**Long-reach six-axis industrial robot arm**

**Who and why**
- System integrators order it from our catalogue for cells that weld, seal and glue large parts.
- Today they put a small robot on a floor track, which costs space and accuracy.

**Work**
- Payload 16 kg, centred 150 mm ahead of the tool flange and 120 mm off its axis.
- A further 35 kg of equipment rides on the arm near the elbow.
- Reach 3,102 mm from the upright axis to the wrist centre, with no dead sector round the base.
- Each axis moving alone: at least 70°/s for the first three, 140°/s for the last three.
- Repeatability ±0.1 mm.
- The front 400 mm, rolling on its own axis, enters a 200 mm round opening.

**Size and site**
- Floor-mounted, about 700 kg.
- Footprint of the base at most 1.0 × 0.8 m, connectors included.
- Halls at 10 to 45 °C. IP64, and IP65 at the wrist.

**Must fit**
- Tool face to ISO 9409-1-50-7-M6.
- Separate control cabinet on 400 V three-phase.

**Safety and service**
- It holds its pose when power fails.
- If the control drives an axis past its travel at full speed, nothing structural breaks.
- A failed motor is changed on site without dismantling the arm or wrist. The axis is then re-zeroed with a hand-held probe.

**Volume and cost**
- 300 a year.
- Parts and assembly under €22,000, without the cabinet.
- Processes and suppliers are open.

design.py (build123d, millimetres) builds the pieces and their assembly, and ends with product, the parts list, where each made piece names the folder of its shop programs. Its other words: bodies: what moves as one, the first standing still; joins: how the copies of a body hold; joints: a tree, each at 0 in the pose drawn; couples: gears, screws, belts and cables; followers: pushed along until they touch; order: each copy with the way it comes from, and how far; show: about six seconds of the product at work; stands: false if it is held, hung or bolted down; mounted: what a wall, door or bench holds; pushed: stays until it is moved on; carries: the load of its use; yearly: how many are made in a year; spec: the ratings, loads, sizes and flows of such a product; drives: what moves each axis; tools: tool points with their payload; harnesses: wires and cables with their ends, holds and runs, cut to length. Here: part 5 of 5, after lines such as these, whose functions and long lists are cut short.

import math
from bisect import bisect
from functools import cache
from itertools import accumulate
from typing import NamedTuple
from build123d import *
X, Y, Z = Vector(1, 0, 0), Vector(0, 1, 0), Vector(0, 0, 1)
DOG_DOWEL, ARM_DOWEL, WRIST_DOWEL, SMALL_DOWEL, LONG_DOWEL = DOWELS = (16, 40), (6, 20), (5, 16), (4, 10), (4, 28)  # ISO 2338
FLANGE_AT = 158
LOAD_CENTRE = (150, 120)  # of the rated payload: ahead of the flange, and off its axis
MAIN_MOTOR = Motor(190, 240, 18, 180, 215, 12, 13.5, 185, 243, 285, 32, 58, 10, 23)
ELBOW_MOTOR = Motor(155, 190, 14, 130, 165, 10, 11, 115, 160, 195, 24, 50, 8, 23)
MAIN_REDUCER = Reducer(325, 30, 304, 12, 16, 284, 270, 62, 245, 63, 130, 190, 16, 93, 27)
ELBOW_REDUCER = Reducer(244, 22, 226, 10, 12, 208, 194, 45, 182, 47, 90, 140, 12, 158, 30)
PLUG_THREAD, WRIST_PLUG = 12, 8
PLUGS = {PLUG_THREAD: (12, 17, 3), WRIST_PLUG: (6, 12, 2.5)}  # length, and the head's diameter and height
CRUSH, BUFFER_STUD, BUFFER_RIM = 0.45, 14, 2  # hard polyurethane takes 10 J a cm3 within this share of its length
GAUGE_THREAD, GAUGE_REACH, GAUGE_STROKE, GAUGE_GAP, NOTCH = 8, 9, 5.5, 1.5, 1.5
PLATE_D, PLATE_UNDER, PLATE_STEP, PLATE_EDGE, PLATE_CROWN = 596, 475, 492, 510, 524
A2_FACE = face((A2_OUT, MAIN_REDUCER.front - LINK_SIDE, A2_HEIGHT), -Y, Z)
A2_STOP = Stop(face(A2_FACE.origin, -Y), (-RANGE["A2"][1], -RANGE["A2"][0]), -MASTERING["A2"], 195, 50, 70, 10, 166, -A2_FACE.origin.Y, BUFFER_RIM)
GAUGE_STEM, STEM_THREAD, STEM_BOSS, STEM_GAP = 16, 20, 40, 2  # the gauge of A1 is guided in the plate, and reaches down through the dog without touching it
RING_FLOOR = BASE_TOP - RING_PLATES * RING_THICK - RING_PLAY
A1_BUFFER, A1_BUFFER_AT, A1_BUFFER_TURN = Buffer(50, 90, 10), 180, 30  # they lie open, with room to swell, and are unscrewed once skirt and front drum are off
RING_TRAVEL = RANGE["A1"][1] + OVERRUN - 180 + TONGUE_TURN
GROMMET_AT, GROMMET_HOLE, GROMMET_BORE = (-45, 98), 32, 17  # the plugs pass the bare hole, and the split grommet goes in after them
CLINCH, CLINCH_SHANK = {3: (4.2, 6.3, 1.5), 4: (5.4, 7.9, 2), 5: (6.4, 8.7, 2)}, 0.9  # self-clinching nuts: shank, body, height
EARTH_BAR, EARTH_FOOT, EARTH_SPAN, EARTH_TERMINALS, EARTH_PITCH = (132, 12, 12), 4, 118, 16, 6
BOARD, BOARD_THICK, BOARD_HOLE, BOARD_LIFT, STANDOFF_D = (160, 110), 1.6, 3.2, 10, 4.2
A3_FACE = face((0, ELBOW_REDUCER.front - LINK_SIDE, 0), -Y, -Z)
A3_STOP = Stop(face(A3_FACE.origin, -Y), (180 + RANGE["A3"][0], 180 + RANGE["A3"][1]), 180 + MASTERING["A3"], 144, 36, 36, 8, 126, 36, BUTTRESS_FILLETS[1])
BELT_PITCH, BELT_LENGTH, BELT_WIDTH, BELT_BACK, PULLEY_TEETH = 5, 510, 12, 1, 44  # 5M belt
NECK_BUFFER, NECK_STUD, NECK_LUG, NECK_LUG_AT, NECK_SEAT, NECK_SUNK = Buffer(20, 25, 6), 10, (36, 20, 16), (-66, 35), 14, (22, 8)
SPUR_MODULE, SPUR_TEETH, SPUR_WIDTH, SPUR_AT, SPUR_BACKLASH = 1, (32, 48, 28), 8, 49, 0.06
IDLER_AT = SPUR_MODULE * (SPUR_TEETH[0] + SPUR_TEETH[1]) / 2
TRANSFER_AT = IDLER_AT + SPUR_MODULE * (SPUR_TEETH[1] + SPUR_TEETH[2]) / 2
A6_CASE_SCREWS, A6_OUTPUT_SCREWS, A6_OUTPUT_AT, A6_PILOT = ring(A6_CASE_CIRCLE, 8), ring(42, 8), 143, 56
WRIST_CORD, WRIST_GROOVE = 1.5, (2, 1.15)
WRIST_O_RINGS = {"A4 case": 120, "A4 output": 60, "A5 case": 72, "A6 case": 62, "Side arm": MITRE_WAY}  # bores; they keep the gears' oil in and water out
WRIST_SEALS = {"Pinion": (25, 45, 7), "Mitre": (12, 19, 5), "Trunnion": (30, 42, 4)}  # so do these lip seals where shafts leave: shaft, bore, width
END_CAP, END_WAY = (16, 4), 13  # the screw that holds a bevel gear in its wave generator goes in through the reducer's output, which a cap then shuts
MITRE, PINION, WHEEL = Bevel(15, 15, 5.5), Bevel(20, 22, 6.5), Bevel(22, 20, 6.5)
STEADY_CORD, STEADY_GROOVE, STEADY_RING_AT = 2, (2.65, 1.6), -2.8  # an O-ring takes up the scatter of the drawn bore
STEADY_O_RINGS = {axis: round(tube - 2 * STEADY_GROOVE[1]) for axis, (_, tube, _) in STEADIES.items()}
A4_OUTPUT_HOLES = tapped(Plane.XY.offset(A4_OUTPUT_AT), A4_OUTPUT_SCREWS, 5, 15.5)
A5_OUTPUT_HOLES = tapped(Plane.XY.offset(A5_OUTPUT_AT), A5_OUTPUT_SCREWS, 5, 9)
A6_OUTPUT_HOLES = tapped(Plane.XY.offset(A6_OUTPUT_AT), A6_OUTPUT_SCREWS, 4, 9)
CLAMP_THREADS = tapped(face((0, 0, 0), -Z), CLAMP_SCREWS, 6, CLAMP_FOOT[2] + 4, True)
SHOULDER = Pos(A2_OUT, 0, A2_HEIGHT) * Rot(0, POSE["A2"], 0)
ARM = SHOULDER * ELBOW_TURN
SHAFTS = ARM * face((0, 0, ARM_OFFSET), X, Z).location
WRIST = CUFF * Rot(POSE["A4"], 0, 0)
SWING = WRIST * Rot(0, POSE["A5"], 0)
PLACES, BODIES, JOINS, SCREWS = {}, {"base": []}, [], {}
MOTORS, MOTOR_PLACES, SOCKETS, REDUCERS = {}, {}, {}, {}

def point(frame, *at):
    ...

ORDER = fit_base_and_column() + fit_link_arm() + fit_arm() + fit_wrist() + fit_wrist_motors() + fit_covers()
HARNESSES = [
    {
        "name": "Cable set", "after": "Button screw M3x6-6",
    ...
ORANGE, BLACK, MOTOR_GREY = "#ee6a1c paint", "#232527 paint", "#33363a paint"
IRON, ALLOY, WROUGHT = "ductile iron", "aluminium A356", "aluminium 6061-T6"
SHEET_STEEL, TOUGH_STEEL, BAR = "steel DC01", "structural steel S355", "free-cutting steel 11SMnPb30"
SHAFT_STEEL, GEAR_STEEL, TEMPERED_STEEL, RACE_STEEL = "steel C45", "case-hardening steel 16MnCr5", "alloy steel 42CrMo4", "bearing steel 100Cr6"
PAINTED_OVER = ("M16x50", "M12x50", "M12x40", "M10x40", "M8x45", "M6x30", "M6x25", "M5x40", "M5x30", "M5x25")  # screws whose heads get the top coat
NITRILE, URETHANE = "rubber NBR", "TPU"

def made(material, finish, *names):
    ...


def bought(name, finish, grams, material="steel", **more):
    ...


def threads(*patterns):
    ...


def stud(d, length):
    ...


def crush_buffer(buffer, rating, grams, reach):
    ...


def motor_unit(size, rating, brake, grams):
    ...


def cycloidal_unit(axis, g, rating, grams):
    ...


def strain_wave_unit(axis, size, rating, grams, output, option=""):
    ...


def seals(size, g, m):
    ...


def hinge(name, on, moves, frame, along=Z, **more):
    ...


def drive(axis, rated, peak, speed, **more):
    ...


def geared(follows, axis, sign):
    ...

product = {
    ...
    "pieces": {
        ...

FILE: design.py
        **made(SHEET_STEEL, BLACK, "Front drum", "Rear drum", "Skirt", "Connector box", "Board box", "Box lid"),
        **made(SHEET_STEEL, ORANGE, "Belt cover"),
        **made(TOUGH_STEEL, "blackened steel", "Trailing ring", "Gauge holder", "Gauge bracket", "Zero block"),
        **made(TOUGH_STEEL, "steel", "A4 shaft", "A5 shaft"),
        **made(SHAFT_STEEL, "steel", "A6 shaft", "Push-on sleeve", "A6 coupling", "Idler pin"),
        **made(IRON, BLACK, "Stop dog"),
        **made(TEMPERED_STEEL, "steel", "A4 spline hub", "A5 spline hub"),
        **made(TEMPERED_STEEL, "blackened steel", "Tool flange"),
        **made(BAR, "steel", "A4 pulley", "Seal spacer", "Pinion spacer"),
        **made(WROUGHT, "anodised aluminium", "A5 pulley", "Motor pulley", "Pulley rim"),
        **made(RACE_STEEL, "steel", "Mitre spacer", "Trunnion sleeve"),
        **made(GEAR_STEEL, "steel", "Mitre gear", "Bevel pinion", "Bevel wheel", "Cross gear", "Idler gear", "Transfer gear"),
        **made(BAR, "steel", "A5 bearing carrier", "A6 bearing carrier"),
        **made("ABS", "black plastic", "Cable hood"),
        **made(NITRILE, "black rubber", "Cover gasket", "Belt gasket"),
        **made("foam", "black rubber", "Lid gasket"),
        **made("FR4", "green plastic", "Resolver board"),
        **motor_unit("Main", "6 kW 19 N m 10 A", 40, (14500, 5500, 3500, 1500, 110)),
        **motor_unit("Elbow", "2.5 kW 8 N m 5 A", 12, (7500, 2800, 2200, 1000, 110)),
        **motor_unit("Wrist", "0.75 kW 2.4 N m 2 A", 2.5, (2900, 900, 900, 500, 55)),
        **cycloidal_unit("A1", MAIN_REDUCER, 4900, (13500, 43000, 900)),
        **cycloidal_unit("A2", MAIN_REDUCER, 4900, (13500, 43000, 900)),
        **cycloidal_unit("A3", ELBOW_REDUCER, 1080, (4500, 13000, 1200)),
        **strain_wave_unit("A4", 32, 153, (1700, 1900, 700), A4_OUTPUT_HOLES),
        **strain_wave_unit("A5", 25, 87, (750, 450, 250), A5_OUTPUT_HOLES, ", ordered with a zero notch in its end face"),
        **strain_wave_unit("A6", 20, 44, (600, 250, 150), A6_OUTPUT_HOLES),
        **seals("Main", MAIN_REDUCER, MAIN_MOTOR),
        **seals("Elbow", ELBOW_REDUCER, ELBOW_MOTOR),
        **{f"{where} O-ring": {"bought": f"ORING {bore}x{WRIST_CORD}", "material": NITRILE} for where, bore in WRIST_O_RINGS.items()},
        **{f"{axis} steady O-ring": {"bought": f"ORING {bore}x{STEADY_CORD}", "material": NITRILE} for axis, bore in STEADY_O_RINGS.items()},
        **{f"Bearing {kind} {which} ring": bought(f"deep-groove ball bearing {kind}-2RS C3", "steel", grams) for kind, grams in (("6000", 9), ("6800", 2.5), ("6806", 12), ("6906", 25), ("6910", 65), ("6005", 40), ("6205", 65)) for which in ("inner", "outer")},
        **{name: {"bought": standard, **({"finish": ORANGE} if name.split()[-1] in PAINTED_OVER else {})} for name, standard in SCREWS.items()},
        "Toothed belt": bought(f"toothed belt {BELT_LENGTH}-5M-{BELT_WIDTH}", "black rubber", 15, "rubber"),
        "Small key": bought("parallel key DIN 6885 A 3x3x10", "steel", 0.6),
        **{f"{where} seal": bought("radial shaft seal {} x {} x {}".format(*size), "black rubber", size[0] // 4, "rubber FKM") for where, size in WRIST_SEALS.items()},
        "Gear shim": bought("shim ring 10 x 12, chosen from 0.3 to 0.7 thick", "steel", 0.15),
        "Pinion shim": bought("shim ring 25 x 31, chosen from 0.3 to 0.7 thick", "steel", 1),
        **{f"Spring pin {size}": bought(f"spring pin ISO 8752 {size}", "blackened steel", grams) for size, grams in (("3x16", 1), ("4x8", 0.5), ("10x60", 23))},
        "Circlip": bought("circlip DIN 471 25x1.2", "blackened steel", 2, "spring steel", flexible=True),
        "End washer": bought("washer DIN 7349 M4, 200 HV", "steel", 1.2),
        **{f"Dowel {d}x{length}": {"bought": f"ISO2338 {d}x{length}"} for d, length in DOWELS},
        "Motor washer": {"bought": "ISO7089 M5"},
        "Lid spacer": bought("spacer sleeve 7 x 4.3 x 4", "nickel", 0.8, "brass"),
        "Box washer": bought("serrated lock washer DIN 6798 A 8.4", "zinc steel", 0.8),
        "Standoff": {"bought": f"STANDOFF M3x{BOARD_LIFT}"},
        **{f"Clinch nut M{size}": {"bought": f"CLINCH M{size}"} for size in CLINCH},
        "Earth stud": {"bought": "STUD M6x16"},
        "Earth nut": {"bought": "ISO4032 M6"},
        "Earth bar": bought(f"earth bar with {EARTH_TERMINALS} screw terminals to 6 mm2", "brass", 110, "brass"),
        "Lid washer": bought("serrated lock washer DIN 6798 A 4.3", "zinc steel", 0.15),
        "Lock washer": bought("serrated lock washer DIN 6798 A 6.4", "zinc steel", 0.4),
        "Hood washer": {"bought": "ISO7089 M6"},
        "Oil plug": bought("magnetic screw plug M12 with sealing ring", "zinc steel", 12, threads=stud(PLUG_THREAD, PLUGS[PLUG_THREAD][0])),
        "Wrist plug": bought("magnetic screw plug M8 with sealing ring", "zinc steel", 4, threads=stud(WRIST_PLUG, PLUGS[WRIST_PLUG][0])),
        "Gauge cartridge": bought(f"zero gauge cartridge M8 with cap and feeler pin, stroke {GAUGE_STROKE}", "steel", 10, threads=stud(GAUGE_THREAD, 8)),
        "Long gauge cartridge": bought(f"zero gauge cartridge M{STEM_THREAD} with cap, long ground stem and feeler pin, stroke {GAUGE_STROKE}", "steel", 280, threads=stud(STEM_THREAD, 8)),
        **{f"{axis} buffer": bought(f"polyurethane stop buffer {stop.d} x {stop.length}, 60 Shore D, with M{stop.stud} stud", "black rubber", grams, URETHANE, threads=stud(stop.stud, BUFFER_STUD)) for axis, stop, grams in (("A2", A2_STOP, 200), ("A3", A3_STOP, 60))},
        "A1 buffer": crush_buffer(A1_BUFFER, "40 kN over 42 mm", 130, BUFFER_STUD),
        "Neck buffer": crush_buffer(NECK_BUFFER, "5.8 kN over 11 mm", 10, NECK_STUD),

        "End cap": bought("rubber-covered sealing cap {} x {}".format(*END_CAP), "black rubber", 2, NITRILE),
        "Trunk clamp": bought("conduit clamp NW 36", "black plastic", 35, "PA6"),
        "Hose clamp": bought("conduit clamp NW 28", "black plastic", 30, "PA6"),
        "Link clamp": bought("conduit clamp NW 28 with M6 inserts", "black plastic", 50, "PA6", threads=threads(CLAMP_THREADS)),
        "Trunk gland": bought("split flange gland for conduit NW 36", "black plastic", 25, "PA6"),
        "Hose gland": bought("split flange gland for conduit NW 28", "black plastic", 28, "PA6"),
        "Tie mount": bought("screw-on cable tie mount", "black plastic", 3, "PA6"),
        "Grommet": bought(f"split grommet {GROMMET_HOLE} x {GROMMET_BORE}", "black rubber", 9, "rubber"),
        "Motor socket": bought("heavy-duty bulkhead socket size 16B, 40 contacts 16 A 500 V and PE", "grey paint", 320, "aluminium"),
        "Data socket": bought("M23 flange socket, 6 solder contacts", "nickel", 45, "brass"),
        "Probe socket": bought("M12 flange socket, 4 solder contacts", "nickel", 25, "brass"),
    },
    "bodies": BODIES,
    "joins": JOINS,
    "joints": [  # the ranges are the controller's; the buffers of A1, A2, A3 and A5 stand just beyond them
        hinge("A1", "base", "column", Pos(0, 0, PLATE_UNDER)),
        hinge("A2", "column", "link arm", SHOULDER * Pos(0, A2_FACE.origin.Y, 0), Y),
        hinge("A3", "link arm", "arm", ARM * Pos(0, A3_FACE.origin.Y, 0), Y),
        hinge("A4", "arm", "wrist", WRIST, X),
        hinge("A5", "wrist", "swing", WRIST, Y),
        hinge("A6", "swing", "flange", SWING * Pos(A6_OUTPUT_AT, 0, 0), X),
        hinge("trailing stop", "base", "trailing ring", Pos(0, 0, RING_FLOOR), range=[-RING_TRAVEL, RING_TRAVEL]),
        *[hinge(f"{axis} rotor", on, f"{axis} rotor", MOTOR_PLACES[axis]) for axis, on in (("A1", "column"), ("A2", "column"), ("A3", "arm"), ("A4", "arm"), ("A5", "arm"))],
        hinge("A4 shaft", "arm", "A4 shaft", SHAFTS),
        hinge("A5 shaft", "wrist", "A5 shaft", WRIST, X),
        hinge("A6 shaft", "wrist", "A6 shaft", WRIST, X),
        hinge("A5 input", "wrist", "A5 input", WRIST, Y),
        hinge("cross shaft", "wrist", "cross shaft", WRIST, Y),
        hinge("idler", "swing", "idler", SWING * Pos(IDLER_AT, 0, 0), Y),
        hinge("transfer shaft", "swing", "transfer shaft", SWING * Pos(TRANSFER_AT, 0, 0), Y),
        hinge("A6 input", "swing", "A6 input", SWING * Pos(TRANSFER_AT, 0, 0), X),
    ],
    "followers": [{"joint": "trailing stop", "between": [f"A1 buffer-{k}", "Stop dog-1"], "pushed": True} for k in (1, 2)],
    # The wrist is a differential: the A5 and A6 motors also make up for the turn of A4, and the cross shaft for that of A5. Each couple gives its own axis's share only
    "couples": [
        geared("A1 rotor", "A1", 1), geared("A2 rotor", "A2", -1), geared("A3 rotor", "A3", 1), geared("A4 shaft", "A4", -1), geared("A5 input", "A5", -1), geared("A6 input", "A6", -1),
        {"follows": "A4 rotor", "drive": "A4 shaft", "between": ["Motor pulley-1", "A4 pulley-1"], "belt": "Toothed belt-1"},
        {"follows": "A5 shaft", "drive": "A5 input", "ratio": WHEEL.teeth / PINION.teeth, "between": ["Bevel pinion-1", "Bevel wheel-1"]},
        {"follows": "A5 rotor", "drive": "A5 shaft", "between": ["Motor pulley-2", "A5 pulley-1"], "belt": "Toothed belt-2"},
        {"follows": "transfer shaft", "drive": "A6 input", "ratio": 1, "between": ["Mitre gear-3", "Mitre gear-4"]},
        {"follows": "idler", "drive": "transfer shaft", "ratio": -SPUR_TEETH[2] / SPUR_TEETH[1], "between": ["Idler gear-1", "Transfer gear-1"]},
        {"follows": "cross shaft", "drive": "idler", "ratio": -SPUR_TEETH[1] / SPUR_TEETH[0], "between": ["Cross gear-1", "Idler gear-1"]},
        {"follows": "A6 shaft", "drive": "cross shaft", "ratio": -1, "between": ["Mitre gear-1", "Mitre gear-2"]},
    ],
    # Rated: the lesser of motor torque x ratio x efficiency (0.85 cycloidal, 0.7 strain wave) and the reducer's rating. Peak: likewise, at 2.5 times the current.
    # At full stretch with both loads, A2 to A6 hold 2970, 610, 54, 54 and 19 N m; to reach full speed in 0.5 s, A1 to A6 need 3600, 5500, 1150, 165, 128 and 32 N m.
    "drives": [drive("A1", 2900, 7260, 100), drive("A2", 3630, 9080, 80), drive("A3", 1080, 2700, 80), drive("A4", 130, 330, 230), drive("A5", 87, 204, 165, **{"with": "A4"}), drive("A6", 44, 96, 249, **{"with": "A4"})],
    "tools": [{"on": "Tool flange-1", "at": point(SWING, FLANGE_AT, 0, 0), "payload_kg": 16}],  # at the flange; the rated load's centre is that under "loads"
    "carries": [{"on": ["Tool flange-1"], "newtons": 157}, {"on": ["Arm housing-1"], "newtons": 343}],
    "harnesses": HARNESSES,
    "order": ORDER,  # the base is on a stand, as its carrier screws go in from below; clamps and glands are split, and close once the harness lies in them; the link arm's two are closed on the hose and drawn in with it
    "show": [
        {"move": {"A1": -100, "A2": 65, "A3": -30, "A4": 90, "A5": 75}, "seconds": 1.8},
        {"move": {"A1": 0, "A2": 88, "A3": -55, "A4": 90, "A5": 80, "A6": 180}, "seconds": 1.6},
        {"move": {"A1": 90, "A2": 60, "A3": -15, "A4": 135, "A5": 60, "A6": -90}, "seconds": 1.6},
        {"move": {"A1": 0, "A2": 0, "A3": 0, "A4": 0, "A5": 0, "A6": 0}, "seconds": 1.6},
    ],
    "stands": False,
    "mounted": ["Base-1"],
    "spec": {"grams": 700000, "volts": 400, "mates": [["Tool flange-1", "PCD 50"]], "loads": [{"on": "Tool flange-1", "newtons": 157, "way": [0, 0, -1], "at": point(SWING, FLANGE_AT + LOAD_CENTRE[0], 0, LOAD_CENTRE[1])}]},
}
